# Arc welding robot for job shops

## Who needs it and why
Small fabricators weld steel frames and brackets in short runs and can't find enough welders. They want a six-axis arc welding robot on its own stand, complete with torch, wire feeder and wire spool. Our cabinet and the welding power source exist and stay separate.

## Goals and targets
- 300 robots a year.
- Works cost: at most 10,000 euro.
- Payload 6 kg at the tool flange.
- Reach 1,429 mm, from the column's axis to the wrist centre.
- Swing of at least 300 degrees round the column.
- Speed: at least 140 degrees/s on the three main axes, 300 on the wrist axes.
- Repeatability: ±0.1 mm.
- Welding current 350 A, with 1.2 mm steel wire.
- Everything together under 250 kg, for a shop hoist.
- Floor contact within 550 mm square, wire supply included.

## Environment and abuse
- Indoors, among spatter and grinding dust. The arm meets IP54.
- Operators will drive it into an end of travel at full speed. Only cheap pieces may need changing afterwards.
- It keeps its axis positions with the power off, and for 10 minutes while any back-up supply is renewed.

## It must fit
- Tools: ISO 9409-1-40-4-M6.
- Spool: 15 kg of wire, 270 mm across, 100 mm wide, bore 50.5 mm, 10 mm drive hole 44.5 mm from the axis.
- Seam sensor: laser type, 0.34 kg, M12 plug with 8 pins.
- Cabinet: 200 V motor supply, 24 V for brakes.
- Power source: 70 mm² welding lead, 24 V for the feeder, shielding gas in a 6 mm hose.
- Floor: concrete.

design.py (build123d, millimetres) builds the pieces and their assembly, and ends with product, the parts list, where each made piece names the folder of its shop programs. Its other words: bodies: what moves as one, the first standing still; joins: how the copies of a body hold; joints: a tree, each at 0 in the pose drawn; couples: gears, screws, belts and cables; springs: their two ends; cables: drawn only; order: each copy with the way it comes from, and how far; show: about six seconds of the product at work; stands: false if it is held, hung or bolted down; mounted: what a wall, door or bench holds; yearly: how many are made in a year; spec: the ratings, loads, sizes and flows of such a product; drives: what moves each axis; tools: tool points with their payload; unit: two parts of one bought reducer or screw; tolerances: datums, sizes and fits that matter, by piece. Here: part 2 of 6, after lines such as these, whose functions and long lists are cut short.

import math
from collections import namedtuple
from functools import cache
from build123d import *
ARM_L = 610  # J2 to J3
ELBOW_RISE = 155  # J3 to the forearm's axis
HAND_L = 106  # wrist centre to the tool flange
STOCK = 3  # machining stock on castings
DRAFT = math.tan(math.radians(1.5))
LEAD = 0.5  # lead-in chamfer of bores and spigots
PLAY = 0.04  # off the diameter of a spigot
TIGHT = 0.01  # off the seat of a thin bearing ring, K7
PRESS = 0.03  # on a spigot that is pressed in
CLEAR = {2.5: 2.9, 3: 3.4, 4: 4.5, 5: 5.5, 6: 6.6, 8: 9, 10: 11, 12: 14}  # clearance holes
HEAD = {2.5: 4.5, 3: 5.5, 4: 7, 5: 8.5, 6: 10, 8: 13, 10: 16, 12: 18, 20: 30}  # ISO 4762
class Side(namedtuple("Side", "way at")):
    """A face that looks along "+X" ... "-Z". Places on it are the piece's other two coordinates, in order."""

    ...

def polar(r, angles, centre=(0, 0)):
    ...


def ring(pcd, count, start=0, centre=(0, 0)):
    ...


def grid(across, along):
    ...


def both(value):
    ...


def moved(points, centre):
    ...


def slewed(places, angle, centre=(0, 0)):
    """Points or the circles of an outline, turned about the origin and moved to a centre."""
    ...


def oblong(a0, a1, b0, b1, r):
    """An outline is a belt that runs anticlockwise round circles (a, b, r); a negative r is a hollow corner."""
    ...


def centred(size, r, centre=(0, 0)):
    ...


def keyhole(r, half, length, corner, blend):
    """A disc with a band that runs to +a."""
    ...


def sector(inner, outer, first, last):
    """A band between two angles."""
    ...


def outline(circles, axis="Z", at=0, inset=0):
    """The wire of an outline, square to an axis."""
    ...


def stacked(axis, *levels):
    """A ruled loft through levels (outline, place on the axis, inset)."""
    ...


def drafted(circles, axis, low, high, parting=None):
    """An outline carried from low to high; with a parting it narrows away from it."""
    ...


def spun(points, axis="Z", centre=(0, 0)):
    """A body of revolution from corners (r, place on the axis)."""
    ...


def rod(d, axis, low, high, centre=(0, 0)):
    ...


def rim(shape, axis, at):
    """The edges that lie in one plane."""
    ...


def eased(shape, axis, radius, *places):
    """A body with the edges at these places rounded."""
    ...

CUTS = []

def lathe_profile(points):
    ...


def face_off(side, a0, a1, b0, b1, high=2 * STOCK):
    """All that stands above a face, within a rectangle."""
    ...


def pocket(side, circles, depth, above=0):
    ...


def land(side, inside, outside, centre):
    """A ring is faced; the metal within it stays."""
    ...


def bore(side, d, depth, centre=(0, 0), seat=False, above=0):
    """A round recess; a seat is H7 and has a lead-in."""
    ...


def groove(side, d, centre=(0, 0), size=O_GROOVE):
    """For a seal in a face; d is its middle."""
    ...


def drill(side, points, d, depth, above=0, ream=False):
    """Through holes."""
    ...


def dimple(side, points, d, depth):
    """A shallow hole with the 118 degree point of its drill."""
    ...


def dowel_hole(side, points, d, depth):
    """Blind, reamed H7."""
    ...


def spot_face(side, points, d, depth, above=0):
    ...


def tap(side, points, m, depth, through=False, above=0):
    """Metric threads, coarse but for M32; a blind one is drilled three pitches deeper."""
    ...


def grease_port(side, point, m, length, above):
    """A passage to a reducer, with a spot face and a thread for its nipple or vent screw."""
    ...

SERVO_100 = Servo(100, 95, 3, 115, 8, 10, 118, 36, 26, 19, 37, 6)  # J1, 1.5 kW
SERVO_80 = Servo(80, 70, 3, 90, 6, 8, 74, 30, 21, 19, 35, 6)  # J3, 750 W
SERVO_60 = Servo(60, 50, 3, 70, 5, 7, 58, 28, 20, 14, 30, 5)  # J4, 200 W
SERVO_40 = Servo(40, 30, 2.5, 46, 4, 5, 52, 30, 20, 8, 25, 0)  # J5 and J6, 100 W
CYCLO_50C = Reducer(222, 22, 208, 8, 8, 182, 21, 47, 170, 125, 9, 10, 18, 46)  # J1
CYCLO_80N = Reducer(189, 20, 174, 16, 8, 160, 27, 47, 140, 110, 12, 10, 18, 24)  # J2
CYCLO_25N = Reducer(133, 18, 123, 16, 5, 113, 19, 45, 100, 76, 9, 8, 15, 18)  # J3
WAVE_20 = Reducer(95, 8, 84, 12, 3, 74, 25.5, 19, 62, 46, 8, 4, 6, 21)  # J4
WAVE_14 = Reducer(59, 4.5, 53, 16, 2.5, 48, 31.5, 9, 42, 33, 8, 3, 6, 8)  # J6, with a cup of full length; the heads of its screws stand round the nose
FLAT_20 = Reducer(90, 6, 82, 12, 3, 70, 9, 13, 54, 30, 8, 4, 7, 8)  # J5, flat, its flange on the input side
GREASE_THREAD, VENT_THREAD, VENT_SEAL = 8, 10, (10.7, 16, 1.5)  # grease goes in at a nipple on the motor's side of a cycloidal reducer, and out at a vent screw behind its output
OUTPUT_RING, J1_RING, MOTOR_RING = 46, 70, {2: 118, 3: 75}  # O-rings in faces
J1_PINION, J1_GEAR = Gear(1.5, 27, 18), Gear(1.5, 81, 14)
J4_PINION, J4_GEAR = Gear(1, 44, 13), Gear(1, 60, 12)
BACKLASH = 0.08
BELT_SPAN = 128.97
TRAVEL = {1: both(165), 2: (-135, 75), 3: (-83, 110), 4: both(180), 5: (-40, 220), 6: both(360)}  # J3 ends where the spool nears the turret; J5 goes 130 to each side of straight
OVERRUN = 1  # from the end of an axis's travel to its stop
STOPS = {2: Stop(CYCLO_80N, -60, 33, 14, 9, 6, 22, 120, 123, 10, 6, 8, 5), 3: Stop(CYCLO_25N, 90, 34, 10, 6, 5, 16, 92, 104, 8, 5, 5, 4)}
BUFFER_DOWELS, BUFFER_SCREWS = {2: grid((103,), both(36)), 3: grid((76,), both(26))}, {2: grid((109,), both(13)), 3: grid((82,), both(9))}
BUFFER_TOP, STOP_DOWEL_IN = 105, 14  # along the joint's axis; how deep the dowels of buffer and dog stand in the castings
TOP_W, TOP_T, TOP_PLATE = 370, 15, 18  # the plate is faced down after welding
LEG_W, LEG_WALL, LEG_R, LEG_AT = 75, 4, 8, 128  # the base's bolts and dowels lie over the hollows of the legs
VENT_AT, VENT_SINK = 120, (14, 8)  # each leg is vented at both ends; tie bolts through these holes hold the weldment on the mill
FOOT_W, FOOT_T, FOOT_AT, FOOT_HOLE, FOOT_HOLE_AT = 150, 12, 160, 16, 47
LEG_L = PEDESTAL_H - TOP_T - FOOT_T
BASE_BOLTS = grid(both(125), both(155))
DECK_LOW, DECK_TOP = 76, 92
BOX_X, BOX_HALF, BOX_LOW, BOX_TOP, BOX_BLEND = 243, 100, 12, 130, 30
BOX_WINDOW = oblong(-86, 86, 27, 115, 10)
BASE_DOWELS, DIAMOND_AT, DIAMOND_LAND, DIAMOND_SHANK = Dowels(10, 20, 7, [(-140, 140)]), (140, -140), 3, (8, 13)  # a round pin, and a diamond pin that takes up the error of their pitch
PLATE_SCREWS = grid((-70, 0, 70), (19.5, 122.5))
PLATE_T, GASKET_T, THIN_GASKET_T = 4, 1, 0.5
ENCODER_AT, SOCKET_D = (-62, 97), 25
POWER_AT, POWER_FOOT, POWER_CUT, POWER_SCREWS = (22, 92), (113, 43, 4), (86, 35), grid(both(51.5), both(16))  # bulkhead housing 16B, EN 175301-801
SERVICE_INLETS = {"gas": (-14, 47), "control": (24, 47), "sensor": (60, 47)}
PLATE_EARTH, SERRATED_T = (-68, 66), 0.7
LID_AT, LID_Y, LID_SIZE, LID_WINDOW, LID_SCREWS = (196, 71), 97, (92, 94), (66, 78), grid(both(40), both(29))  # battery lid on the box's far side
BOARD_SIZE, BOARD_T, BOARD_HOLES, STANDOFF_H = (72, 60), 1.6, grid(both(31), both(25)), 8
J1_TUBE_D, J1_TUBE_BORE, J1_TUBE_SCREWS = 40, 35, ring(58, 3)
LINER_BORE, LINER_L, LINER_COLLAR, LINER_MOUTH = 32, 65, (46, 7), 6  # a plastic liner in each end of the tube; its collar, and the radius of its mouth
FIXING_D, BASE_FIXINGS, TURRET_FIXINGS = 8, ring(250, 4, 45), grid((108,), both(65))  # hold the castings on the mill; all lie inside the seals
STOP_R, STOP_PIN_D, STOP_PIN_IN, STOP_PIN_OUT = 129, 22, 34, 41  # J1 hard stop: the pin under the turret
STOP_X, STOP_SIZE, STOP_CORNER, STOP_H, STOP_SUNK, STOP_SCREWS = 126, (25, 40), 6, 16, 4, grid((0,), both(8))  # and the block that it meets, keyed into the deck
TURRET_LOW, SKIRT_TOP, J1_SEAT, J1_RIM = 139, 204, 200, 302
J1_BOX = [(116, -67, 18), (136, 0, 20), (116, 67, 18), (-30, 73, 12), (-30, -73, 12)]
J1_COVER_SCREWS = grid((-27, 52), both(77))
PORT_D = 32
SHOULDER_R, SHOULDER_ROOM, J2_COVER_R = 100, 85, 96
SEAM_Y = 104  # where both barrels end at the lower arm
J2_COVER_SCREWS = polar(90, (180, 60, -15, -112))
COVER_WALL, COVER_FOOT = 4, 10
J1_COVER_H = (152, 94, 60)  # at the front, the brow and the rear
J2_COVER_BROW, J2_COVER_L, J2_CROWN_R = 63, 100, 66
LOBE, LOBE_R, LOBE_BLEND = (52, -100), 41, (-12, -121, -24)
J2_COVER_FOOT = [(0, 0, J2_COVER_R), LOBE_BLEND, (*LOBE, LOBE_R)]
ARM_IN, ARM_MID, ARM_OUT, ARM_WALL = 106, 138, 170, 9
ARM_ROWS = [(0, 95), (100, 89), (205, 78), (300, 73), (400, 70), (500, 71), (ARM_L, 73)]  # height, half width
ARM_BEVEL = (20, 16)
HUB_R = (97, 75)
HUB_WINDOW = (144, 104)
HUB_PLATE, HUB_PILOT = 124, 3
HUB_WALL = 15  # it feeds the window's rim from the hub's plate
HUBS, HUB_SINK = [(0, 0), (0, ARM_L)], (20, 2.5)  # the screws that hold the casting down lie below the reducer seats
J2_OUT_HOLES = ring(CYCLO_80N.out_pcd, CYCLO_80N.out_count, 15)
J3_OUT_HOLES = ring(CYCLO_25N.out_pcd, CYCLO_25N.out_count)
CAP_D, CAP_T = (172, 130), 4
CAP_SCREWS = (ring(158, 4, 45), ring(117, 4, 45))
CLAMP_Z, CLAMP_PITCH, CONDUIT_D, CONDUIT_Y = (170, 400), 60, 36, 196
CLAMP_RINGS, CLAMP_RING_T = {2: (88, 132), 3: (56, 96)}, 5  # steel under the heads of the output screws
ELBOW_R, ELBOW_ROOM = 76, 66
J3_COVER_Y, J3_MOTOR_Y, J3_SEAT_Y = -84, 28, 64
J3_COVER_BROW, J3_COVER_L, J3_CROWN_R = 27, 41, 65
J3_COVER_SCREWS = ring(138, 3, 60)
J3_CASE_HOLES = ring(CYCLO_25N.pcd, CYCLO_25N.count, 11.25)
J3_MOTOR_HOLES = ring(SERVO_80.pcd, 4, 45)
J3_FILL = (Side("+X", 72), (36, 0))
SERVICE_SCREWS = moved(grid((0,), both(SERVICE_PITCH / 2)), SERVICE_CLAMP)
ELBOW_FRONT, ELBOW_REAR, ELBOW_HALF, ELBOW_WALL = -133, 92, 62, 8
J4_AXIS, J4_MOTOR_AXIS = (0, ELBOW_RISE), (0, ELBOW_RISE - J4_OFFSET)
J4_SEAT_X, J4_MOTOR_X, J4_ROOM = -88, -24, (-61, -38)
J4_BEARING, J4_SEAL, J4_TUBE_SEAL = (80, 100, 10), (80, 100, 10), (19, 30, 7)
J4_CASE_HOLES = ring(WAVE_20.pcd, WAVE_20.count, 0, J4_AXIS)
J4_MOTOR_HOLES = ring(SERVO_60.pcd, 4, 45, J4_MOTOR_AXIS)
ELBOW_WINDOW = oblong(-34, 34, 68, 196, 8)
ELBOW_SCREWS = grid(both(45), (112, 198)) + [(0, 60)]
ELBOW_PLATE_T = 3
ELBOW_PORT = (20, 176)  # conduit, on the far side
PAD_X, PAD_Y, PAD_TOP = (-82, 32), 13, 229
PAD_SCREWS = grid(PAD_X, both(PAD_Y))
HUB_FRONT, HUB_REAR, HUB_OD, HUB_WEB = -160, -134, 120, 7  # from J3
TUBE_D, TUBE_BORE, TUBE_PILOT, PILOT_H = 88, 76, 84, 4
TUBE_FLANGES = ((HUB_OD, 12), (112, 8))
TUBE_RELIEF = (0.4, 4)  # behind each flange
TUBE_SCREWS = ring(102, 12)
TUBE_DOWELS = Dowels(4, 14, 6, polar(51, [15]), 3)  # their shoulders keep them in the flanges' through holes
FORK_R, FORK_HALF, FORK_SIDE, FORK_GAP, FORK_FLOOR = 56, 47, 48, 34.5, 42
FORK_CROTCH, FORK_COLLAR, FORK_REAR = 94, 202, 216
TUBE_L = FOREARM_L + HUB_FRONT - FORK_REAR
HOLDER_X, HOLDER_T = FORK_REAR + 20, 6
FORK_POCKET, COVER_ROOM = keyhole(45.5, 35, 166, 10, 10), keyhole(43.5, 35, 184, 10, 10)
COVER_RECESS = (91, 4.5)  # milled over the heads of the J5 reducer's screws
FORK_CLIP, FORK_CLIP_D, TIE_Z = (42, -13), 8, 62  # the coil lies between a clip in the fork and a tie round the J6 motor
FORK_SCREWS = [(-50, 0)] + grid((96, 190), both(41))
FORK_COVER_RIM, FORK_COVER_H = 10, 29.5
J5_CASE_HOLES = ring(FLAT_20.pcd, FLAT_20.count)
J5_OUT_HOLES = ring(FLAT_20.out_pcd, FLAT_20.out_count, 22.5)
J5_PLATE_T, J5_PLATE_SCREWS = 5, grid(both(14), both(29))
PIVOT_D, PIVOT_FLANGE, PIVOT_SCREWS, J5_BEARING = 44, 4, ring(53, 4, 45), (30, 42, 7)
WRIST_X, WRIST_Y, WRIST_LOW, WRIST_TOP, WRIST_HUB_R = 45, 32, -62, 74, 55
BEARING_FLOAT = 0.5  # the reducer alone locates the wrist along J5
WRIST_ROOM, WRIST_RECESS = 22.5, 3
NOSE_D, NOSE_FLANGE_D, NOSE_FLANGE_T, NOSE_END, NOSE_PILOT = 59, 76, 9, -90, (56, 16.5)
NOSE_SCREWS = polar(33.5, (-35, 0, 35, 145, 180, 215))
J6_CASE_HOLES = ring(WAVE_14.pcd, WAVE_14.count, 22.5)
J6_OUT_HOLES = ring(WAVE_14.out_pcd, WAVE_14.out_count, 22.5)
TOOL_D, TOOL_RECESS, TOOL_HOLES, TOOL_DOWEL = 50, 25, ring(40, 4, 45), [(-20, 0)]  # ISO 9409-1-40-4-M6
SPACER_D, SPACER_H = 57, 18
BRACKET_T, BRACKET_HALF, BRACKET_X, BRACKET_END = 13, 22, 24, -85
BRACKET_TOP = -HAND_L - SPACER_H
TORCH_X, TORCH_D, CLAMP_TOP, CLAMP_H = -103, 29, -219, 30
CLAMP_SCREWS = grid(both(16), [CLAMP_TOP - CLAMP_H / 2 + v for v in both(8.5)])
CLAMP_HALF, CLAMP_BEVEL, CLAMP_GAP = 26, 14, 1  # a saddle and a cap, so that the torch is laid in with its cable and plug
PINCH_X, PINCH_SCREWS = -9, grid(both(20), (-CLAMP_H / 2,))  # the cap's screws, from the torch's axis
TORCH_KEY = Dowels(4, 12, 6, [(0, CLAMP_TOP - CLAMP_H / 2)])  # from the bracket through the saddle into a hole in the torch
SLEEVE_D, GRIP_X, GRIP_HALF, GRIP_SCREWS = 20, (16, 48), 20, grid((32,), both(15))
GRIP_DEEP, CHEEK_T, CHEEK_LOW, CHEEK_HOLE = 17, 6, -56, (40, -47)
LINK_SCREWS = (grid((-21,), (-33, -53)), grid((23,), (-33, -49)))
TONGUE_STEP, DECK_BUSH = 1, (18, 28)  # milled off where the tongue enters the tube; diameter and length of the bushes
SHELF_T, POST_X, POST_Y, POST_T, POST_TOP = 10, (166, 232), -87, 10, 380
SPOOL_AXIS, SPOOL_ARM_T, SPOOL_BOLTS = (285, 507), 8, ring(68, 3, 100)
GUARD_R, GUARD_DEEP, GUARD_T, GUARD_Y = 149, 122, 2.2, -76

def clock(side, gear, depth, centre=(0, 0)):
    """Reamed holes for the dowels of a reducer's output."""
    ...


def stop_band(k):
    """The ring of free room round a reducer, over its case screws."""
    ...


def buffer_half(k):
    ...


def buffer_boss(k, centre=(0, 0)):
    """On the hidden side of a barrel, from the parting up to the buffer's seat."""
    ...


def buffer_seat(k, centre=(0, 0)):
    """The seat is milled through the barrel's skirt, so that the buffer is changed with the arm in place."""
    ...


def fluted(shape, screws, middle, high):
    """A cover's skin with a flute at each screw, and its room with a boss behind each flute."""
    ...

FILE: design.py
def cover(skin, room, screws):
    with BuildPart() as part:
        add(skin)
        add(room, mode=Mode.SUBTRACT)
        face_off(Side("-Z", 0), -230, 230, -200, 200)
        spot_face(Side("+Z", COVER_FOOT), screws, 10.5, 0, above=3)
        drill(Side("-Z", 0), screws, CLEAR[5], COVER_FOOT + 2)
    return part.part


def j1_hood(wall):
    """Upright sides under a roof that falls to the rear and is bevelled there and along both sides."""
    front, brow, rear = J1_COVER_H
    low = -STOCK - bool(wall)
    with BuildPart() as hood:
        add(stacked("Z", (J1_BOX, low, wall + 0.5), (J1_BOX, front + 10, wall + 0.5 + 0.02 * (front + 10))))
        add(Solid.extrude(Face(Wire.make_polygon([(x, -100, z) for x, z in ((-60, -20), (200, -20), (200, rear - 52 - 1.4 * wall), (118, brow - wall), (-60, front + 8 - wall))])), (0, 200, 0)), mode=Mode.INTERSECT)
        slope = (brow - front - 8) / 178
        eaves = [(-100, -90), (100, -90), (100, -37 - 1.4 * wall), (0, 63 - 1.4 * wall), (-100, -37 - 1.4 * wall)]
        add(Solid.extrude(Face(Wire.make_polygon([(-60, y, z + front + 8 - 100 * (z == -90)) for y, z in eaves])), (260, 0, 260 * slope)), mode=Mode.INTERSECT)
    return hood.part


def j1_cover_forms():
    return fluted(j1_hood, J1_COVER_SCREWS, (J1_COVER_SCREWS[-1][0], 0), J1_COVER_H[0] + 12)


def make_j1_motor_cover():
    return cover(*j1_cover_forms(), J1_COVER_SCREWS)


def j2_dome(wall):
    """A drum with a wide bevel, and a lobe over the motor's plugs."""
    crown = [(0, 0, J2_CROWN_R), (-12, -110, -40), (LOBE[0] - 6, LOBE[1] + 10, 19)]
    return eased(stacked("Z", (J2_COVER_FOOT, -STOCK - bool(wall), wall), (J2_COVER_FOOT, J2_COVER_BROW - 0.4 * wall, wall + 2), (crown, J2_COVER_L - wall, 0.5 * wall)), "Z", 4, J2_COVER_L - wall)


def j2_cover_forms():
    return fluted(j2_dome, J2_COVER_SCREWS, (0, 0), J2_COVER_L + 2)


def make_j2_motor_cover():
    return cover(*j2_cover_forms(), J2_COVER_SCREWS)


def j3_dome(wall):
    r, low, top = ELBOW_R - 2 - wall, -STOCK - bool(wall), J3_COVER_L - wall
    return eased(spun([(0, low), (r, low), (r - 0.8, J3_COVER_BROW - 0.3 * wall), (J3_CROWN_R - 0.6 * wall, top), (0, top)]), "Z", 3, top, J3_COVER_BROW - 0.3 * wall)


def j3_cover_forms():
    return fluted(j3_dome, J3_COVER_SCREWS, (0, 0), J3_COVER_L + 2)


def make_j3_motor_cover():
    return cover(*j3_cover_forms(), J3_COVER_SCREWS)


# ================================================================ lower arm
def arm_beam(wall):
    """A box beam with broad bevels, waisted between the hubs."""
    sections = []
    for z, half in ARM_ROWS:
        a, b, (wide, deep) = half - wall, ARM_OUT - ARM_MID - 1.5 - wall, (v - 0.55 * wall for v in ARM_BEVEL)
        side = [(a - wide, -b), (a - 0.5, deep - b), (a, 0), (a - 0.5, b - deep), (a - wide, b)]
        sections.append(Wire.make_polygon([(x, ARM_MID + y, z) for x, y in side + [(-x, -y) for x, y in side]]))
    return Solid.make_loft(sections)


@cache
def arm_skin():
    with BuildPart() as skin:
        add(arm_beam(0))
        for r, z in zip(HUB_R, (0, ARM_L)):
            hub = spun([(0, ARM_IN - STOCK), (r - 0.4, ARM_IN - STOCK), (r + 0.6, ARM_MID), (r, ARM_OUT - 13), (r - 9, ARM_OUT + STOCK), (0, ARM_OUT + STOCK)], "Y", (0, z))
            add(eased(hub, "Y", 8, ARM_OUT - 13))
            add(drafted(oblong(-r - 10, -r + 10, z - 20, z + 20, 5), "Y", ARM_IN - 2, ARM_MID + 2, ARM_MID))  # zero lug
    return skin.part


@cache
def arm_room():
    with BuildPart() as room:
        add(arm_beam(ARM_WALL))
        taper = [(HUB_R[0] - HUB_WALL, 0), (1.5 * HUB_R[0], ARM_L / 2), (HUB_R[1] - HUB_WALL, ARM_L)]  # the beam's sides thicken into the hubs' walls
        add(drafted([(way * x, z, 0) for way in (1, -1) for x, z in taper[::way]], "Y", ARM_IN, ARM_OUT), mode=Mode.INTERSECT)
        add([rod(2 * r + 2, "Y", ARM_IN, HUB_PLATE + 2, (0, z)) for r, z in zip(HUB_R, (0, ARM_L))], mode=Mode.SUBTRACT)
        for r, d, z in zip(HUB_R, HUB_WINDOW, (0, ARM_L)):
            add(spun([(0, HUB_PLATE + 2), (r - HUB_WALL, HUB_PLATE + 2, 3), (r - HUB_WALL, ARM_OUT - 22), (d / 2, ARM_OUT - 15), (d / 2, ARM_OUT + STOCK), (0, ARM_OUT + STOCK)], "Y", (0, z)))
    return room.part


def arm_casting():
    with BuildPart() as casting:
        add(arm_skin())
        add(arm_room(), mode=Mode.SUBTRACT)
    return casting.part


def make_lower_arm():
    inner, outer, plate = Side("-Y", ARM_IN), Side("+Y", ARM_OUT), Side("+Y", HUB_PLATE)
    with BuildPart() as arm:
        add(arm_casting())
        dimple(inner.below(-STOCK - 1), HUBS, HUB_SINK[0], STOCK + 1 + HUB_PILOT + HUB_SINK[1])
        for k, (z, gear, holes) in enumerate(((0, CYCLO_80N, J2_OUT_HOLES), (ARM_L, CYCLO_25N, J3_OUT_HOLES))):
            face_off(inner, -150, 150, z - 140, z + 140)
            bore(inner, gear.out_d, HUB_PILOT, (0, z), seat=True)
            groove(inner.below(HUB_PILOT), OUTPUT_RING, (0, z))
            drill(inner.below(HUB_PILOT), moved(holes, (0, z)), CLEAR[gear.out_screw], HUB_PLATE - ARM_IN - HUB_PILOT)
            clock(inner.below(HUB_PILOT), gear, HUB_PLATE - ARM_IN - HUB_PILOT, (0, z))
            dowels, screws = dog_holes(k + 2)
            dowel_hole(inner, moved(dowels, (0, z)), STOPS[k + 2].dog_dowel, STOP_DOWEL_IN)
            tap(inner, moved(screws, (0, z)), STOPS[k + 2].dog_screw, 13)
            face_off(outer, -150, 150, z - 140, z + 140)
            land(plate, CLAMP_RINGS[k + 2][0] - 8, HUB_WINDOW[k] - 6, (0, z))
            bore(plate, VENT_THREAD + 10, 0, (0, z), above=STOCK)
            tap(plate, [(0, z)], VENT_THREAD, HUB_PLATE - ARM_IN - HUB_PILOT - HUB_SINK[1], through=True)
            tap(outer, moved(CAP_SCREWS[k], (0, z)), 5, 9)
        tap(outer.below(1.5), grid(both(CLAMP_PITCH / 2), CLAMP_Z), 6, ARM_WALL, through=True)
    return arm.part


# ================================================================ elbow housing
@cache
def elbow_skin():
    low, top, front, rear = ELBOW_RISE - ELBOW_HALF, ELBOW_RISE + ELBOW_HALF, ELBOW_FRONT - STOCK, ELBOW_REAR + STOCK + 1.5
    side, waist = oblong(front, rear, low + 11, top, 12), oblong(front - 1.5, rear, low - 0.5, top + 0.5, 12)
    with BuildPart() as skin:
        add(eased(stacked("Y", (side, -ELBOW_HALF, 1.2), (waist, 12 - ELBOW_HALF, 1.3), (waist, 0, 0), (waist, ELBOW_HALF - 12, 1.3), (side, ELBOW_HALF, 1.2)), "Y", 4, *both(ELBOW_HALF)))
        add(spun([(0, front - 5), (HUB_OD / 2 - 6, front - 5), (HUB_OD / 2 + 0.5, ELBOW_FRONT), (95, ELBOW_FRONT + 36), (95, rear + 5), (0, rear + 5)], "X", J4_AXIS), mode=Mode.INTERSECT)
        web = drafted([(0, 0, ELBOW_R - 2), (rear - 20.5, 62, 20), (rear - 8.5, low + 14, 8), (-110, low + 8, 8)], "Y", -50, 50, 0)
        add(web & drafted([(-140, -31, 0), (110, -46, 0), (110, 46, 0), (-140, 31, 0)], "Z", -100, 150))
        add(spun([(0, J3_COVER_Y - STOCK), (ELBOW_R - 1.8, J3_COVER_Y - STOCK), (ELBOW_R, 0), (ELBOW_R - 2.1, SEAM_Y + STOCK), (0, SEAM_Y + STOCK)], "Y"))
        add(drafted(oblong(-ELBOW_R - 10, -ELBOW_R + 10, -19, 19, 5), "Y", SEAM_Y - 28, SEAM_Y + 2, 0))  # zero lug
        add([drafted(oblong(x - 12, x + 12, top - 8, PAD_TOP + STOCK, 3), "Y", -24, 24, 0) for x in PAD_X])  # pads of the feeder's platform
        add(buffer_boss(3))
    return skin.part


@cache
def elbow_room():
    half, seat, front = ELBOW_HALF - ELBOW_WALL, J4_MOTOR_X + STOCK, ELBOW_FRONT - 3 * STOCK
    r = CYCLO_25N.body / 2 - STOCK
    with BuildPart() as room:
        add(drafted(oblong(-half, half, ELBOW_RISE - half + 3, ELBOW_RISE + half - 2, 10), "X", seat, ELBOW_REAR - 12))
        add(drafted(ELBOW_WINDOW, "X", seat, ELBOW_REAR + 3 * STOCK))
        add(drafted(oblong(seat - 0.5, 76, 32, 90, 14), "Y", -33.5, J3_MOTOR_Y - STOCK))
        add(spun([(0, J3_COVER_Y - 2 * STOCK), (ELBOW_ROOM - 3, J3_COVER_Y - 2 * STOCK), (ELBOW_ROOM - 3, J3_COVER_Y + 18), (ELBOW_ROOM + 1, J3_COVER_Y + 26), (ELBOW_ROOM + 1, J3_MOTOR_Y - STOCK), (30, J3_MOTOR_Y - STOCK),
                  (30, J3_SEAT_Y - 17), (r, J3_SEAT_Y - 17), (r, J3_SEAT_Y + STOCK), (63, J3_SEAT_Y + STOCK), (64, SEAM_Y + 2 * STOCK), (0, SEAM_Y + 2 * STOCK)], "Y"))
        add(spun([(0, front), (45, front), (44, J4_SEAT_X - STOCK), (33, J4_SEAT_X - STOCK), (33, J4_ROOM[0] + 2), (0, J4_ROOM[0] + 2)], "X", J4_AXIS))
        add(drafted([(*J4_AXIS, 38), (*J4_MOTOR_AXIS, 26)], "X", J4_ROOM[0], J4_ROOM[1]))
        add(rod(42, "X", J4_ROOM[1] - 1, seat + 1, J4_MOTOR_AXIS))
    return room.part


def elbow_casting():
    with BuildPart() as casting:
        add(elbow_skin())
        add(elbow_room(), mode=Mode.SUBTRACT)
    return casting.part

def make_elbow_housing():
    near, far, motor, seat = Side("-Y", J3_COVER_Y), Side("+Y", SEAM_Y), Side("-Y", J3_MOTOR_Y), Side("+Y", J3_SEAT_Y)
    front, rear, wall, top = Side("-X", ELBOW_FRONT), Side("+X", ELBOW_REAR), Side("+X", J4_MOTOR_X), Side("+Z", PAD_TOP)
    with BuildPart() as elbow:
        add(elbow_casting())
        face_off(far, -125, 125, -115, 115)
        bore(far, CYCLO_25N.od + 2, SEAM_Y - J3_SEAT_Y)
        bore(seat, CYCLO_25N.body, CYCLO_25N.depth + 1, seat=True)
        tap(seat, J3_CASE_HOLES, 5, 12)
        buffer_seat(3)
        tap(Side("+Y", ELBOW_HALF), [ELBOW_PORT], PORT_D, ELBOW_WALL, through=True)
        tap(Side("+Y", ELBOW_HALF), SERVICE_SCREWS, 6, ELBOW_WALL, through=True)
        face_off(near, -115, 115, -115, 115)
        bore(motor, 116, 0, above=2 * STOCK)
        bore(motor, SERVO_80.pilot, J3_SEAT_Y - CYCLO_25N.depth - 1 - J3_MOTOR_Y, seat=True)
        groove(motor, MOTOR_RING[3])
        tap(motor, J3_MOTOR_HOLES, 6, 10)
        tap(near, J3_COVER_SCREWS, 5, 10)
        face_off(front, -105, 105, 60, 260, 3 * STOCK)
        bore(front, J4_BEARING[1] - TIGHT, J4_SEAL[2] + J4_BEARING[2], J4_AXIS, seat=True)
        bore(front.below(J4_SEAL[2] + J4_BEARING[2]), WAVE_20.od + 1, J4_SEAT_X - ELBOW_FRONT - J4_SEAL[2] - J4_BEARING[2], J4_AXIS)
        bore(Side("-X", J4_SEAT_X), WAVE_20.body, J4_ROOM[0] - J4_SEAT_X, J4_AXIS, seat=True)
        tap(Side("-X", J4_SEAT_X), J4_CASE_HOLES, 3, 8)
        face_off(rear, -105, 105, 0, 260, 3 * STOCK)
        pocket(wall, oblong(-32, 32, 69, 180, 10), 0, above=2 * STOCK)
        bore(wall, SERVO_60.pilot, J4_MOTOR_X - J4_ROOM[1], J4_MOTOR_AXIS, seat=True)
        bore(wall, J4_TUBE_SEAL[1], J4_TUBE_SEAL[2], J4_AXIS, seat=True)
        drill(wall.below(J4_TUBE_SEAL[2]), [J4_AXIS], J4_TUBE_SEAL[0] + 3, J4_MOTOR_X - J4_ROOM[1] - J4_TUBE_SEAL[2])
        tap(wall, J4_MOTOR_HOLES, 5, 8.5)
        tap(rear, ELBOW_SCREWS, 4, 8)
        grease_port(*J3_FILL, GREASE_THREAD, J3_FILL[0].at - SERVO_80.pilot / 2 + 1, 10)
        face_off(top, -140, 90, -70, 70)
        tap(top, PAD_SCREWS, 8, 15)
    return elbow.part


# ================================================================ forearm tube, along z from the face that meets the J4 hub
def tube_casting():
    (d0, t0), (d1, t1) = TUBE_FLANGES
    with BuildPart() as casting:
        add(rod(TUBE_D, "Z", 0, TUBE_L))
        for d, low, high in ((d0, -PILOT_H, t0), (d1, TUBE_L - t1, TUBE_L + PILOT_H)):
            add(rod(d + 5, "Z", low - 9, high + 9) & drafted(oblong(-d, d, low - STOCK, high + STOCK, 4), "Y", -d, d, 0))
        Hole(TUBE_BORE / 2)
    return casting.part


def make_forearm_tube():
    (d0, t0), (d1, t1), pilot, r = *TUBE_FLANGES, (TUBE_PILOT - PLAY) / 2, TUBE_D / 2
    root, rear, front = r - TUBE_RELIEF[0], t0 + TUBE_RELIEF[1], TUBE_L - t1 - TUBE_RELIEF[1]
    with BuildPart() as tube:
        revolve(lathe_profile([(TUBE_BORE / 2, -PILOT_H), (pilot, -PILOT_H, LEAD), (pilot, 0), (d0 / 2, 0, LEAD), (d0 / 2, t0), (root, t0), (root, rear), (r, rear), (r, front), (root, front), (root, TUBE_L - t1),
                               (d1 / 2, TUBE_L - t1), (d1 / 2, TUBE_L, LEAD), (pilot, TUBE_L), (pilot, TUBE_L + PILOT_H, LEAD), (TUBE_BORE / 2, TUBE_L + PILOT_H)]), Axis.Z)
        drill(Side("-Z", 0), TUBE_SCREWS, CLEAR[5], t0)
        drill(Side("+Z", TUBE_L), TUBE_SCREWS, CLEAR[5], t1)
        drill(Side("-Z", 0), TUBE_DOWELS.points, TUBE_DOWELS.shank, t0, ream=True)
        drill(Side("+Z", TUBE_L), TUBE_DOWELS.points, TUBE_DOWELS.shank, t1, ream=True)
    return tube.part


# ================================================================ wrist fork
@cache
def fork_skin():
    side, rear = FORK_SIDE + STOCK + 1, FORK_REAR + STOCK
    with BuildPart() as skin:
        add(drafted(keyhole(FORK_R, FORK_HALF, FORK_COLLAR + 10, 1, 12), "Y", -side - 5, side + 5))
        add(drafted(oblong(-100, FORK_COLLAR - 1, -side, side, 4), "Z", -FORK_R - 4, FORK_R + 4, 0), mode=Mode.INTERSECT)
        add(spun([(0, 100), (FORK_HALF - 3, 100), (FORK_R - 4, 146), (FORK_R, 178), (FORK_R, rear + 5), (0, rear + 5)], "X") & drafted(oblong(90, rear + 1, -70, 70, 3), "Z", -60, 60, 0))
        slot = oblong(-120, FORK_CROTCH, -FORK_GAP, FORK_GAP, 14)
        add(stacked("Z", (slot, -60, -60 * DRAFT), (slot, 0, 0), (slot, 60, -60 * DRAFT)), mode=Mode.SUBTRACT)
    return skin.part


@cache
def fork_room():
    with BuildPart() as room:
        add(drafted(oblong(-33, 36, -34, 34, 10), "X", FORK_CROTCH + 9, FORK_COLLAR - 4))
        add(rod(62, "X", FORK_COLLAR - 10, FORK_REAR + 2 * STOCK))
        add(drafted(oblong(BELT_SPAN - 24, BELT_SPAN + 24, -22.5, 22.5, 5), "Y", -FORK_R - 2, 0))  # window of the J5 motor
        add(drafted(oblong(BELT_SPAN - 24, 184, -28, 28, 8), "Y", 0, FORK_R + 2))  # window of the cables
    return room.part


def fork_casting():
    with BuildPart() as casting:
        add(fork_skin())
        add(fork_room(), mode=Mode.SUBTRACT)
    return casting.part


def make_wrist_fork():
    rear = Side("+X", FORK_REAR)
    with BuildPart() as fork:
        add(fork_casting())
        for way, sign in (("-Y", -1), ("+Y", 1)):
            side, floor = Side(way, sign * FORK_SIDE), Side(way, sign * FORK_FLOOR)
            face_off(side, -105, FORK_COLLAR, -100, 100, 9)
            pocket(side, FORK_POCKET, FORK_SIDE - FORK_FLOOR)
            bore(floor, PIVOT_D if sign > 0 else FLAT_20.body, 8.5, seat=True)
            tap(side, FORK_SCREWS, 4, 7)
        tap(Side("-Y", -FORK_FLOOR), J5_CASE_HOLES, 3, 8, through=True)
        tap(Side("-Y", -FORK_FLOOR), moved(J5_PLATE_SCREWS, (BELT_SPAN, 0)), 4, 7)
        tap(Side("+Y", FORK_FLOOR), PIVOT_SCREWS + [FORK_CLIP], 4, 8, through=True)
        face_off(rear, -100, 100, -100, 100)
        bore(rear, TUBE_PILOT, PILOT_H + 1, seat=True)
        tap(rear, TUBE_SCREWS, 5, 9)
        dowel_hole(rear, [(a, -b) for a, b in TUBE_DOWELS.points], TUBE_DOWELS.d, TUBE_DOWELS.out + 1)
    return fork.part


def fork_cover_shape(wall):
    """A flat rim with a raised keyhole over the belt; it ramps down at the rear."""
    rim_top, top = FORK_COVER_RIM - wall, FORK_COVER_H - 0.85 * wall
    with BuildPart() as shape:
        if wall:
            add(drafted(COVER_ROOM, "Z", -STOCK - 1, rim_top, -STOCK - 1))
        else:
            add(eased(drafted(keyhole(FORK_R, FORK_HALF, FORK_COLLAR - 2, 8, 12), "Z", -STOCK, rim_top, -STOCK), "Z", 3, rim_top))
        panel = stacked("Z", (keyhole(39, 29, 194 - 3 * wall, 12, 10), rim_top - 1, 0.8 * wall), (keyhole(29, 22.5, 153, 9, 16), top, 0.8 * wall))
        add(eased(panel, "Z", 2, top))
    return shape.part


def fork_cover_forms():
    return fork_cover_shape(0), fork_cover_shape(COVER_WALL)


def make_fork_cover():
    skin, room = fork_cover_forms()
    with BuildPart() as part:
        add(skin)
        add(room, mode=Mode.SUBTRACT)
        face_off(Side("-Z", 0), -100, 245, -100, 100)
        bore(Side("-Z", 0), *COVER_RECESS)
        spot_face(Side("+Z", FORK_COVER_RIM), FORK_SCREWS, 8, 4.5)
        drill(Side("-Z", 0), FORK_SCREWS, CLEAR[4], FORK_COVER_RIM - 4.5)
    return part.part


# ================================================================ wrist body
@cache
def wrist_skin():
    x, low = WRIST_X + 0.5, WRIST_LOW - STOCK - 1
    corners = [(x - 3, low + 3, 3), (x - 3, WRIST_TOP - 10, 3), (x - 10, WRIST_TOP - 3, 3), (10 - x, WRIST_TOP - 3, 3), (3 - x, WRIST_TOP - 10, 3), (3 - x, low + 3, 3)]
    with BuildPart() as skin:
        add([drafted(shape, "Y", *both(WRIST_Y + STOCK - 0.5), 0) for shape in (corners, [(0, 0, WRIST_HUB_R)])])
    return skin.part


@cache
def wrist_room():
    with BuildPart() as room:
        add(drafted(oblong(-WRIST_ROOM, WRIST_ROOM, -WRIST_ROOM, WRIST_ROOM, 6), "Z", WRIST_LOW - 2 * STOCK, 0))
        add(drafted(oblong(8 - WRIST_X, WRIST_X - 8, WRIST_LOW + 17, WRIST_TOP - 9, 12), "Y", -WRIST_ROOM, WRIST_ROOM))
        add(rod(2 * WRIST_HUB_R - 18, "Y", -WRIST_ROOM, WRIST_ROOM))
        add(rod(30, "Y", 0, WRIST_Y + STOCK))
    return room.part


def wrist_casting():
    with BuildPart() as casting:
        add(wrist_skin())
        add(wrist_room(), mode=Mode.SUBTRACT)
    return casting.part


def make_wrist_body():
    near, far, under = Side("-Y", -WRIST_Y), Side("+Y", WRIST_Y), Side("-Z", WRIST_LOW)
    with BuildPart() as body:
        add(wrist_casting())
        face_off(near, -90, 90, -110, 120)
        bore(near, FLAT_20.out_d, WRIST_RECESS, seat=True)
        drill(near.below(WRIST_RECESS), J5_OUT_HOLES, CLEAR[4], WRIST_Y - WRIST_RECESS - WRIST_ROOM)
        clock(near.below(WRIST_RECESS), FLAT_20, WRIST_Y - WRIST_RECESS - WRIST_ROOM)
        face_off(far, -90, 90, -110, 120)
        bore(far, J5_BEARING[1] - TIGHT, J5_BEARING[2], seat=True)
        bore(far.below(J5_BEARING[2]), J5_BEARING[1] - 3, WRIST_Y - J5_BEARING[2] - WRIST_ROOM + 1)
        spot_face(Side("+Y", -WRIST_ROOM), J5_OUT_HOLES, 8, 2)
        face_off(under, -90, 90, -80, 80)
        bore(under, NOSE_PILOT[0], NOSE_PILOT[1] + 0.5, seat=True)
        tap(under, NOSE_SCREWS, 3, 8)
    return body.part


# ================================================================ gears
def tooth_outline(gear, z):
    """Involute teeth of 20 degrees, one of them on +x."""
    m, n, angle = gear.module, gear.teeth, math.radians(20)
    pitch, involute = m * n / 2, lambda a: math.tan(a) - a
    base, root, tip = pitch * math.cos(angle), pitch - 1.25 * m, pitch + m
    half = lambda r: (math.pi * m / 2 - BACKLASH) / (2 * pitch) + involute(angle) - involute(math.acos(min(base / r, 1)))
    low, edges = pitch - 0.85 * m, []
    for k in range(n):
        at = lambda r, a: (r * math.cos(k * math.tau / n + a), r * math.sin(k * math.tau / n + a), z)
        edges += [Edge.make_three_point_arc(at(low, -half(low)), at(pitch, -half(pitch)), at(tip, -half(tip))), Edge.make_line(at(tip, -half(tip)), at(tip, half(tip))),
                  Edge.make_three_point_arc(at(tip, half(tip)), at(pitch, half(pitch)), at(low, half(low))),
                  Edge.make_three_point_arc(at(low, half(low)), at(root, math.pi / n), at(low, math.tau / n - half(low)))]
    return Wire(edges)


def cut_teeth(gear):
    CUTS.append(dict(kind="hob", gear=gear))
    gaps = Face(Wire.make_circle(gear.module * (gear.teeth + 6) / 2), [tooth_outline(gear, 0)])
    extrude(gaps, gear.width, dir=(0, 0, 1), mode=Mode.SUBTRACT)


def key_top(servo):
    return servo.shaft / 2 + 0.4 * servo.key


def pinion(gear, servo, hub_d, hub_l, screw):
    tip, r, length = gear.module * (gear.teeth + 2) / 2, servo.shaft / 2, gear.width + hub_l
    with BuildPart() as part:
        revolve(lathe_profile([(r, 0, LEAD), (tip, 0), (tip, gear.width), (hub_d / 2, gear.width), (hub_d / 2, length, LEAD), (r, length, LEAD)]), Axis.Z)
        cut_teeth(gear)
        CUTS.append(dict(kind="keyway", w=servo.key, to=key_top(servo) + 0.3, length=length))
        add(drafted(oblong(0, key_top(servo) + 0.3, *both(servo.key / 2), 0), "Z", 0, length), mode=Mode.SUBTRACT)
        tap(Side("+X", hub_d / 2), [(0, gear.width + hub_l / 2)], screw, hub_d / 2 - key_top(servo), through=True)
    return part.part


J1_HUB, J4_HUB = (34, 13, 5), (28, 10, 4)  # pinion hubs: diameter, length, set screw
J1_INPUT, J4_INPUT = (90, 2, 72, 6), (34, 2.5, 27.5, 3)  # input flanges: diameter, depth of pilot, bolt circle, screw


def make_j1_pinion():
    return pinion(J1_PINION, SERVO_100, *J1_HUB)


def make_j4_pinion():
    return pinion(J4_PINION, SERVO_60, *J4_HUB)


def centre_gear(gear, reducer, flange_d, pilot, pcd, screw, sunk):
    tip, top = gear.module * (gear.teeth + 2) / 2, Side("+Z", gear.width)
    with BuildPart() as part:
        revolve(lathe_profile([(flange_d / 2, 0, LEAD), (tip, 0), (tip, gear.width), (reducer.bore / 2, gear.width, LEAD), (reducer.bore / 2, pilot), (flange_d / 2, pilot)]), Axis.Z)
        cut_teeth(gear)
        drill(top, ring(pcd, 6), CLEAR[screw], gear.width - pilot)
        if sunk:
            spot_face(top, ring(pcd, 6), HEAD[screw] + 1, sunk)
    return part.part


def make_j1_centre_gear():
    return centre_gear(J1_GEAR, CYCLO_50C, *J1_INPUT, 6.5)


def make_j4_gear():
    return centre_gear(J4_GEAR, WAVE_20, *J4_INPUT, 0)


# ================================================================ turned pieces
J1_TUBE_FLANGE, J4_TUBE, J4_TUBE_FLANGE, J4_TUBE_SEAT = (70, 5), (19, 15, 97), (34, 4), 20


def make_j1_cable_tube():
    (d, t), r, top = J1_TUBE_FLANGE, (J1_TUBE_D - PLAY) / 2, J1_SEAT + 3 - DECK_LOW
    with BuildPart() as tube:
        revolve(lathe_profile([(J1_TUBE_BORE / 2, -t, 1.5), (d / 2, -t, LEAD), (d / 2, 0), (r, 0), (r, top, 1), (J1_TUBE_BORE / 2, top, 1)]), Axis.Z)
        drill(Side("-Z", -t), [(a, -b) for a, b in J1_TUBE_SCREWS], CLEAR[5], t)
    return tube.part


def make_j1_liner():
    """Pressed into the cable tube up to its collar; the harness bends over the round mouth."""
    (collar, t), r, inside = LINER_COLLAR, J1_TUBE_BORE / 2 + PRESS, LINER_BORE / 2
    with BuildPart() as liner:
        revolve(lathe_profile([(inside, -LINER_L, LEAD), (r, -LINER_L, LEAD), (r, 0), (collar / 2, 0), (collar / 2, t, LEAD), (inside, t)]), Axis.Z)
        CUTS.append(dict(kind="mouth", corner=(inside, t), radius=LINER_MOUTH))
        fillet(min(rim(liner.part, "Z", t), key=lambda e: e.radius), LINER_MOUTH)
    return liner.part


def make_j1_stop_pin():
    """From the turret's underside, into which it is pressed; the thread takes a puller."""
    r = STOP_PIN_D / 2
    with BuildPart() as pin:
        revolve(lathe_profile([(0, -STOP_PIN_OUT), (r + PRESS / 2, -STOP_PIN_OUT, LEAD), (r + PRESS / 2, STOP_PIN_IN, 1), (0, STOP_PIN_IN)]), Axis.Z)
        tap(Side("-Z", -STOP_PIN_OUT), [(0, 0)], 8, 12)
    return pin.part


def make_j4_cable_tube():
    """Pressed into the hub up to its flange, which sets it square; the seal runs on its far end."""
    (d, inside, length), (flange, t), seat = J4_TUBE, J4_TUBE_FLANGE, (J4_TUBE_SEAT + PRESS) / 2
    with BuildPart() as tube:
        revolve(lathe_profile([(inside / 2, -t, 1), (flange / 2, -t, LEAD), (flange / 2, 0), (seat, 0), (seat, HUB_WEB - 0.5), ((d - PLAY) / 2, HUB_WEB + 1), ((d - PLAY) / 2, length, LEAD), (inside / 2, length, LEAD)]), Axis.Z)
    return tube.part


J4_FACE_X = J4_SEAT_X - WAVE_20.out_z
HUB_L = J4_FACE_X - HUB_FRONT


def make_j4_hub():
    """Along z from the reducer's output face."""
    neck, step = (J4_BEARING[0] - PLAY) / 2, J4_FACE_X - HUB_REAR
    with BuildPart() as hub:
        revolve(lathe_profile([(J4_TUBE_SEAT / 2, 0, LEAD), (WAVE_20.out_d / 2, 0), (WAVE_20.out_d / 2, -2, LEAD), (neck, -2, 1), (neck, step), (HUB_OD / 2, step, LEAD), (HUB_OD / 2, HUB_L, LEAD),
                               (TUBE_PILOT / 2, HUB_L, LEAD), (TUBE_PILOT / 2, HUB_L - PILOT_H - 1), (32, HUB_L - PILOT_H - 1, 1), (32, HUB_WEB), (J4_TUBE_SEAT / 2, HUB_WEB, LEAD)]), Axis.Z)
        drill(Side("-Z", 0), ring(WAVE_20.out_pcd, WAVE_20.out_count), CLEAR[4], HUB_WEB)
        clock(Side("-Z", 0), WAVE_20, HUB_WEB)
        tap(Side("+Z", HUB_L), TUBE_SCREWS, 5, 10)
        dowel_hole(Side("+Z", HUB_L), TUBE_DOWELS.points, TUBE_DOWELS.d, TUBE_DOWELS.out + 1)
    return hub.part


def make_j5_pivot():
    """Along z from its seat in the fork; the journal points to -z."""
    inner, end, journal = WRIST_Y + BEARING_FLOAT - FORK_FLOOR, WRIST_Y - J5_BEARING[2] - FORK_FLOOR, (J5_BEARING[0] - PLAY) / 2
    with BuildPart() as pivot:
        revolve(lathe_profile([(11, end, 1), (journal, end, LEAD), (journal, inner), (16.5, inner), (16.5, inner + 2), ((PIVOT_D - PLAY) / 2, inner + 2, LEAD), ((PIVOT_D - PLAY) / 2, 0),
                               (31, 0), (31, PIVOT_FLANGE, LEAD), (11, PIVOT_FLANGE, 2)]), Axis.Z)
        drill(Side("+Z", PIVOT_FLANGE), PIVOT_SCREWS, CLEAR[4], PIVOT_FLANGE)
    return pivot.part


def make_wrist_nose():
    """Along z from the wrist body's underside."""
    (pilot, high), end, seat = NOSE_PILOT, NOSE_END - WRIST_LOW, NOSE_END - WRIST_LOW + WAVE_14.depth + 0.5
    with BuildPart() as nose:
        revolve(lathe_profile([(WAVE_14.body / 2, end, LEAD), (NOSE_D / 2, end, LEAD), (NOSE_D / 2, -NOSE_FLANGE_T), (NOSE_FLANGE_D / 2, -NOSE_FLANGE_T, LEAD), (NOSE_FLANGE_D / 2, 0), ((pilot - PLAY) / 2, 0),
                               ((pilot - PLAY) / 2, high, LEAD), (SERVO_40.pilot / 2, high, LEAD), (SERVO_40.pilot / 2, seat), (WAVE_14.body / 2, seat)]), Axis.Z)
        for flat in (oblong(-45, 45, WRIST_Y, WRIST_Y + 16, 6), oblong(-45, 45, -WRIST_Y - 16, -WRIST_Y, 6)):
            pocket(Side("+Z", 0), flat, NOSE_FLANGE_T + 1)
        tap(Side("+Z", high), ring(SERVO_40.pcd, 4, 45), 4, 8)
        spot_face(Side("-Z", -NOSE_FLANGE_T), NOSE_SCREWS, 6, 3.3)
        drill(Side("+Z", 0), NOSE_SCREWS, CLEAR[3], NOSE_FLANGE_T - 3.3)
        tap(Side("-Z", end), J6_CASE_HOLES, 2.5, 7)
    return nose.part


TOOL_T = NOSE_END - WAVE_14.out_z + HAND_L


def make_tool_flange():
    """ISO 9409-1-40-4-M6, along z from its face; the recess goes through to the reducer."""
    face = Side("-Z", 0)
    with BuildPart() as flange:
        revolve(lathe_profile([(TOOL_RECESS / 2, 0, LEAD), (TOOL_D / 2, 0, LEAD), (TOOL_D / 2, TOOL_T + 1.5, LEAD), (WAVE_14.out_d / 2, TOOL_T + 1.5, LEAD), (WAVE_14.out_d / 2, TOOL_T), (TOOL_RECESS / 2, TOOL_T)]), Axis.Z)
        spot_face(face, J6_OUT_HOLES, 6, 3.3)
        drill(face.below(3.3), J6_OUT_HOLES, CLEAR[3], TOOL_T - 3.3)
        tap(face, TOOL_HOLES, 6, TOOL_T + 1.5, through=True)
        drill(face, TOOL_DOWEL, 6, TOOL_T + 1.5, ream=True)
        clock(face, WAVE_14, TOOL_T)
    return flange.part


def make_torch_spacer():
    with BuildPart() as spacer:
        revolve(lathe_profile([(6, -SPACER_H), (SPACER_D / 2, -SPACER_H, 1), (SPACER_D / 2, 0, 1), ((TOOL_RECESS - PLAY) / 2, 0), ((TOOL_RECESS - PLAY) / 2, 3.5, LEAD), (6, 3.5)]), Axis.Z)
        drill(Side("+Z", 0), TOOL_HOLES, CLEAR[6], SPACER_H)
        drill(Side("+Z", 0), TOOL_DOWEL, 6, SPACER_H, ream=True)
    return spacer.part


def make_spool_spacer():
    high = GUARD_Y - POST_Y
    with BuildPart() as spacer:
        revolve(lathe_profile([(15, 0, LEAD), (43, 0), (52, high - 2), (52, high, LEAD), (15, high, LEAD)]), Axis.Z)
        drill(Side("+Z", high), [(a, -b) for a, b in SPOOL_BOLTS], CLEAR[8], high)
    return spacer.part


def make_platform_bush():
    """Goes through both walls of the tube and is welded to each; the lower weld is ground flush."""
    (d, high), r = DECK_BUSH, CLEAR[8] / 2
    with BuildPart() as bush:
        revolve(lathe_profile([(r, 0), (d / 2 - 0.1, 0, 1), (d / 2 - 0.1, high, LEAD), (r, high)]), Axis.Z)
    return bush.part


# ================================================================ milled pieces
def billet(circles, axis, low, high):
    """An outline milled from a block."""
    CUTS.append(dict(kind="billet", circles=circles, axis=axis, low=low, high=high))
    return drafted(circles, axis, low, high)


def make_torch_bracket():
    """From its top face, about the tool flange's axis."""
    t, x, low = BRACKET_T, BRACKET_END, CLAMP_TOP - CLAMP_H - BRACKET_TOP
    screws = moved(CLAMP_SCREWS, (0, -BRACKET_TOP))
    with BuildPart() as bracket:
        add(billet([(BRACKET_X - 1, 1 - t, 1), (BRACKET_X - 1, -1, 1), (x + 8, -8, 8), (x + 1, low + 1, 1), (x + t - 1, low + 1, 1), (x + t + 16, -t - 16, -16)], "Y", *both(BRACKET_HALF)))
        spot_face(Side("-Z", -t), TOOL_HOLES, 11, 7)
        drill(Side("-Z", 7 - t), TOOL_HOLES, CLEAR[6], t - 7)
        drill(Side("-Z", -t), TOOL_DOWEL, 6, t, ream=True)
        spot_face(Side("+X", x + t), screws, 9.5, 5.5)
        drill(Side("+X", x + t - 5.5), screws, CLEAR[5], t - 5.5)
        drill(Side("+X", x + t), moved(TORCH_KEY.points, (0, -BRACKET_TOP)), TORCH_KEY.d, t, ream=True)
    return bracket.part


def make_torch_clamp():
    """The saddle, about the torch's axis and from its top face."""
    back = Side("+X", BRACKET_END - TORCH_X)
    with BuildPart() as clamp:
        add(billet(oblong(CLAMP_GAP / 2, back.at, *both(CLAMP_HALF), 1), "Z", -CLAMP_H, 0))
        bore(Side("+Z", 0), TORCH_D, CLAMP_H)
        tap(back, PINCH_SCREWS, 5, back.at - CLAMP_GAP / 2, through=True)
        tap(back, moved(CLAMP_SCREWS, (0, -CLAMP_TOP)), 5, 8)
        drill(back, moved(TORCH_KEY.points, (0, -CLAMP_TOP)), TORCH_KEY.d, back.at - TORCH_D / 2 + 0.5, ream=True)
    return clamp.part


def make_torch_clamp_cap():
    """The heads of its screws are sunk into the bevels."""
    half, short = CLAMP_HALF - 1, CLAMP_HALF - 1 - CLAMP_BEVEL
    flank = [(-CLAMP_GAP / 2 - 1, half, 1), (-short, half, 1), (-half, short, 1)]
    with BuildPart() as cap:
        add(billet(flank + [(a, -b, r) for a, b, r in flank[::-1]], "Z", -CLAMP_H, 0))
        bore(Side("+Z", 0), TORCH_D, CLAMP_H)
        spot_face(Side("-X", PINCH_X), PINCH_SCREWS, 9.5, 0, above=CLAMP_BEVEL)
        drill(Side("-X", PINCH_X), PINCH_SCREWS, CLEAR[5], -PINCH_X)
    return cap.part


def make_sensor_grip():
    """About the nozzle's axis: a half clamp with a cheek on one side; the sensor looks under the clamp and past the cheek."""
    half, inner = GRIP_HALF, CHEEK_T - GRIP_HALF
    with BuildPart() as grip:
        add(billet([(half - 1, 1 - GRIP_DEEP, 1), (half - 1, -1.5, 1), (1 - half, -1.5, 1), (1 - half, CHEEK_LOW + 1, 1), (inner - 1, CHEEK_LOW + 1, 1), (inner + 8.5, -GRIP_DEEP - 8.5, -8.5)], "X", *GRIP_X))
        bore(Side("+X", GRIP_X[1]), SLEEVE_D, GRIP_X[1] - GRIP_X[0])
        tap(Side("+Z", -0.5), GRIP_SCREWS, 4, 10)
        tap(Side("-Y", -half), LINK_SCREWS[1], 4, CHEEK_T, through=True)
        drill(Side("-Y", -half), [CHEEK_HOLE], 5, CHEEK_T)
    return grip.part


def make_sensor_grip_cap():
    with BuildPart() as cap:
        add(billet([(GRIP_HALF - 1, 1.5, 1), (GRIP_HALF - 2, 16.5, 2), (2 - GRIP_HALF, 16.5, 2), (1 - GRIP_HALF, 1.5, 1)], "X", *GRIP_X))
        bore(Side("+X", GRIP_X[1]), SLEEVE_D, GRIP_X[1] - GRIP_X[0])
        drill(Side("+Z", 18.5), GRIP_SCREWS, CLEAR[4], 18)
    return cap.part


def make_j1_stop_block():
    """Stands in a pocket of the deck, which takes the blow; the turret's pin meets either end."""
    with BuildPart() as block:
        add(billet(centred([v - PLAY for v in STOP_SIZE], STOP_CORNER), "Z", 0, STOP_H))
        drill(Side("+Z", STOP_H), STOP_SCREWS, CLEAR[8], STOP_H)
    return block.part


def stop_buffer(k):
    """A foot outside the barrel, and on it a stem with two horns, which lie in the way of the arm's dog."""
    s, half = STOPS[k], buffer_half(k)
    top, inner = Side("+Z", s.t), stop_band(k)[0] + LEAD
    band = sector(inner, inner + s.horn + s.slot, *both(s.arc))
    root = math.degrees(math.asin(s.stem / inner))
    reach = inner * math.radians(s.arc - root) / 2
    with BuildPart() as buffer:
        add(billet([band[0], *((s.foot - 8, b, 8) for b in both(half - 10)), *band[2:]], "Z", 0, s.t))
        for way in both(1):
            slot = [(inner + s.horn + s.slot / 2, way * b, s.slot / 2) for b in (s.slot / 2 - reach, reach + s.slot)]
            pocket(top, slewed(slot, way * (root + s.arc) / 2), s.t + 0.5)
        spot_face(top, BUFFER_SCREWS[k], HEAD[s.screw] + 1, s.screw)
        drill(top.below(s.screw), BUFFER_SCREWS[k], CLEAR[s.screw], s.t - s.screw)
        drill(top, BUFFER_DOWELS[k], s.dowel, s.t, ream=True)
    return buffer.part


def make_j2_stop_buffer():
    return stop_buffer(2)


def make_j3_stop_buffer():
    return stop_buffer(3)

def dog_ends(k):
    """The angles on the lower arm at which the buffer's horns meet the dog."""
    s, (low, high) = STOPS[k], TRAVEL[k] if k == 2 else [-v for v in TRAVEL[k][::-1]]
    return s.angle + s.arc + high + OVERRUN, s.angle - s.arc + 360 + low - OVERRUN


def dog_t(k):
    return ARM_IN - BUFFER_TOP + STOPS[k].t


def dog_holes(k):
    """Five dowels take the blow, two screws between them hold the dog down. The dowel holes are reamed through dog and arm together."""
    r, (first, last) = sum(stop_band(k)) / 2, dog_ends(k)
    places = polar(r, [first + (last - first) * n / 8 for n in range(1, 8)])
    return [places[n] for n in (0, 2, 3, 4, 6)], places[1::4]


def stop_dog(k):
    s, top, (dowels, screws) = STOPS[k], Side("+Z", dog_t(k)), dog_holes(k)
    with BuildPart() as dog:
        add(billet(sector(*stop_band(k), *dog_ends(k)), "Z", 0, top.at))
        spot_face(top, screws, HEAD[s.dog_screw] + 0.5, s.dog_screw)
        drill(top.below(s.dog_screw), screws, CLEAR[s.dog_screw], top.at - s.dog_screw)
        drill(top, dowels, s.dog_dowel, top.at, ream=True)
    return dog.part


def make_j2_stop_dog():
    return stop_dog(2)


def make_j3_stop_dog():
    return stop_dog(3)


# ================================================================ flat pieces, lying on z = 0
def plate(circles, t, *openings):
    """A laser-cut blank; openings are outlines."""
    with BuildPart() as blank:
        extrude(Face(outline(circles), [outline(o) for o in openings]), t, dir=(0, 0, 1))
    return blank.part


def holes(points, d):
    return [[(a, b, d / 2)] for a, b in points]


def slots(points, d, length):
    return [[(a - length / 2, b, d / 2), (a + length / 2, b, d / 2)] for a, b in points]


def top_blank():
    return plate(oblong(*both(TOP_W / 2), *both(TOP_W / 2), 4), TOP_PLATE)


def make_pedestal_top():
    """Its face, its threads and its dowel holes are cut once the legs are welded on."""
    raw, face = Side("+Z", TOP_PLATE), Side("+Z", TOP_T)
    with BuildPart() as top:
        add(top_blank())
        dimple(raw, grid(both(VENT_AT), both(VENT_AT)), *VENT_SINK)
        drill(raw, grid(both(VENT_AT), both(VENT_AT)), FIXING_D, TOP_PLATE)
        face_off(face, *both(TOP_W), *both(TOP_W), TOP_PLATE - TOP_T)
        tap(face, BASE_BOLTS, 12, TOP_T, through=True)
        drill(face, BASE_DOWELS.points, BASE_DOWELS.d, TOP_T, ream=True)
        drill(face, [DIAMOND_AT], DIAMOND_SHANK[0], TOP_T, ream=True)
    return top.part


def make_pedestal_leg():
    with BuildPart() as leg:
        with BuildSketch():
            RectangleRounded(LEG_W, LEG_W, LEG_R)
            RectangleRounded(LEG_W - 2 * LEG_WALL, LEG_W - 2 * LEG_WALL, LEG_R - LEG_WALL, mode=Mode.SUBTRACT)
        extrude(amount=LEG_L)
    return leg.part


def make_pedestal_foot():
    at, vent = FOOT_HOLE_AT, VENT_AT - FOOT_AT
    return plate(oblong(*both(FOOT_W / 2), *both(FOOT_W / 2), 12), FOOT_T, *holes([(at, at), (at, -at), (-at, at)], FOOT_HOLE), *holes([(vent, vent)], 12))


PLATE_OUTLINE = oblong(-94, 94, BOX_LOW + 1, BOX_TOP - 1.5, 5)


def make_connector_plate():
    top = Side("+Z", PLATE_T)
    inlets = [[(*place, FITTING_D[name] / 2 + 0.25)] for name, place in SERVICE_INLETS.items()]
    with BuildPart() as part:
        add(plate(PLATE_OUTLINE, PLATE_T, *holes(PLATE_SCREWS, CLEAR[5]), *holes([ENCODER_AT], SOCKET_D + 0.5), centred(POWER_CUT, 3, POWER_AT), *inlets))
        tap(top, moved(POWER_SCREWS, POWER_AT), 4, PLATE_T, through=True)
        tap(top, [PLATE_EARTH], 6, PLATE_T, through=True)
    return part.part


def make_battery_lid():
    """Carries the battery board, so that the cell comes out without the connector plate."""
    with BuildPart() as lid:
        add(plate(centred(LID_SIZE, 8), PLATE_T, *holes(LID_SCREWS, CLEAR[5])))
        tap(Side("+Z", PLATE_T), [(b, a) for a, b in BOARD_HOLES], 3, PLATE_T, through=True)
    return lid.part


def make_battery_gasket():
    return plate(centred(LID_SIZE, 8), GASKET_T, centred(LID_WINDOW, 10), *holes(LID_SCREWS, CLEAR[5]))


def clamp_ring(k, places, screw):
    inside, outside = CLAMP_RINGS[k]
    return plate([(0, 0, outside / 2)], CLAMP_RING_T, [(0, 0, inside / 2)], *holes(places, CLEAR[screw]))


def make_j2_clamp_ring():
    return clamp_ring(2, J2_OUT_HOLES, CYCLO_80N.out_screw)


def make_j3_clamp_ring():
    return clamp_ring(3, J3_OUT_HOLES, CYCLO_25N.out_screw)


def make_connector_gasket():
    return plate(PLATE_OUTLINE, GASKET_T, BOX_WINDOW, *holes(PLATE_SCREWS, CLEAR[5]))


ELBOW_PLATE = [(35, 59, 5), (45, 99, -5), (47, 111, 5), (47, 201, 5), (-47, 201, 5), (-47, 111, 5), (-45, 99, -5), (-35, 59, 5)]


def make_elbow_plate():
    return plate(ELBOW_PLATE, ELBOW_PLATE_T, *holes(ELBOW_SCREWS, CLEAR[4]))


def make_elbow_gasket():
    return plate(ELBOW_PLATE, GASKET_T, ELBOW_WINDOW, *holes(ELBOW_SCREWS, CLEAR[4]))


def make_fork_gasket():
    return plate(keyhole(FORK_R - 0.5, FORK_HALF - 0.5, FORK_COLLAR - 2.5, 8, 12), THIN_GASKET_T, keyhole(COVER_RECESS[0] / 2, 35, 184, 10, 10), *holes(FORK_SCREWS, CLEAR[4]))


def make_j1_cover_gasket():
    window = [(116, -62, 9), (134, 0, 13), (116, 62, 9), (-27, 65, 6), (-27, -65, 6)]
    return plate([(a, b, r - 0.5) for a, b, r in J1_BOX], THIN_GASKET_T, window, *holes(J1_COVER_SCREWS, CLEAR[5]))


def make_j2_cover_gasket():
    return plate(J2_COVER_FOOT, THIN_GASKET_T, [(0, 0, SHOULDER_ROOM)], *holes(J2_COVER_SCREWS, CLEAR[5]))


def make_j3_cover_gasket():
    return plate([(0, 0, ELBOW_R - 2)], THIN_GASKET_T, [(0, 0, ELBOW_ROOM - 3)], *holes(J3_COVER_SCREWS, CLEAR[5]))


def make_lead_holder():
    """A rubber disc in the forearm tube; it grips the wrist's leads, so that J4 twists them ahead of their plugs."""
    return plate([(0, 0, TUBE_BORE / 2 + 1)], HOLDER_T, [(0, 0, 4.5)])  # a knife slits it to go round the leads


def make_shoulder_cap():
    return plate([(0, 0, CAP_D[0] / 2)], CAP_T, *holes(CAP_SCREWS[0], CLEAR[5]))


def make_elbow_cap():
    return plate([(0, 0, CAP_D[1] / 2)], CAP_T, *holes(CAP_SCREWS[1], CLEAR[5]))


def make_j5_motor_plate():
    with BuildPart() as part:
        add(plate(oblong(-26, 26, -34.5, 34.5, 6), J5_PLATE_T, *holes([(0, 0)], SERVO_40.pilot + 0.4), *slots(J5_PLATE_SCREWS, CLEAR[4], 4)))
        tap(Side("+Z", J5_PLATE_T), ring(SERVO_40.pcd, 4, 45), 4, J5_PLATE_T, through=True)
    return part.part
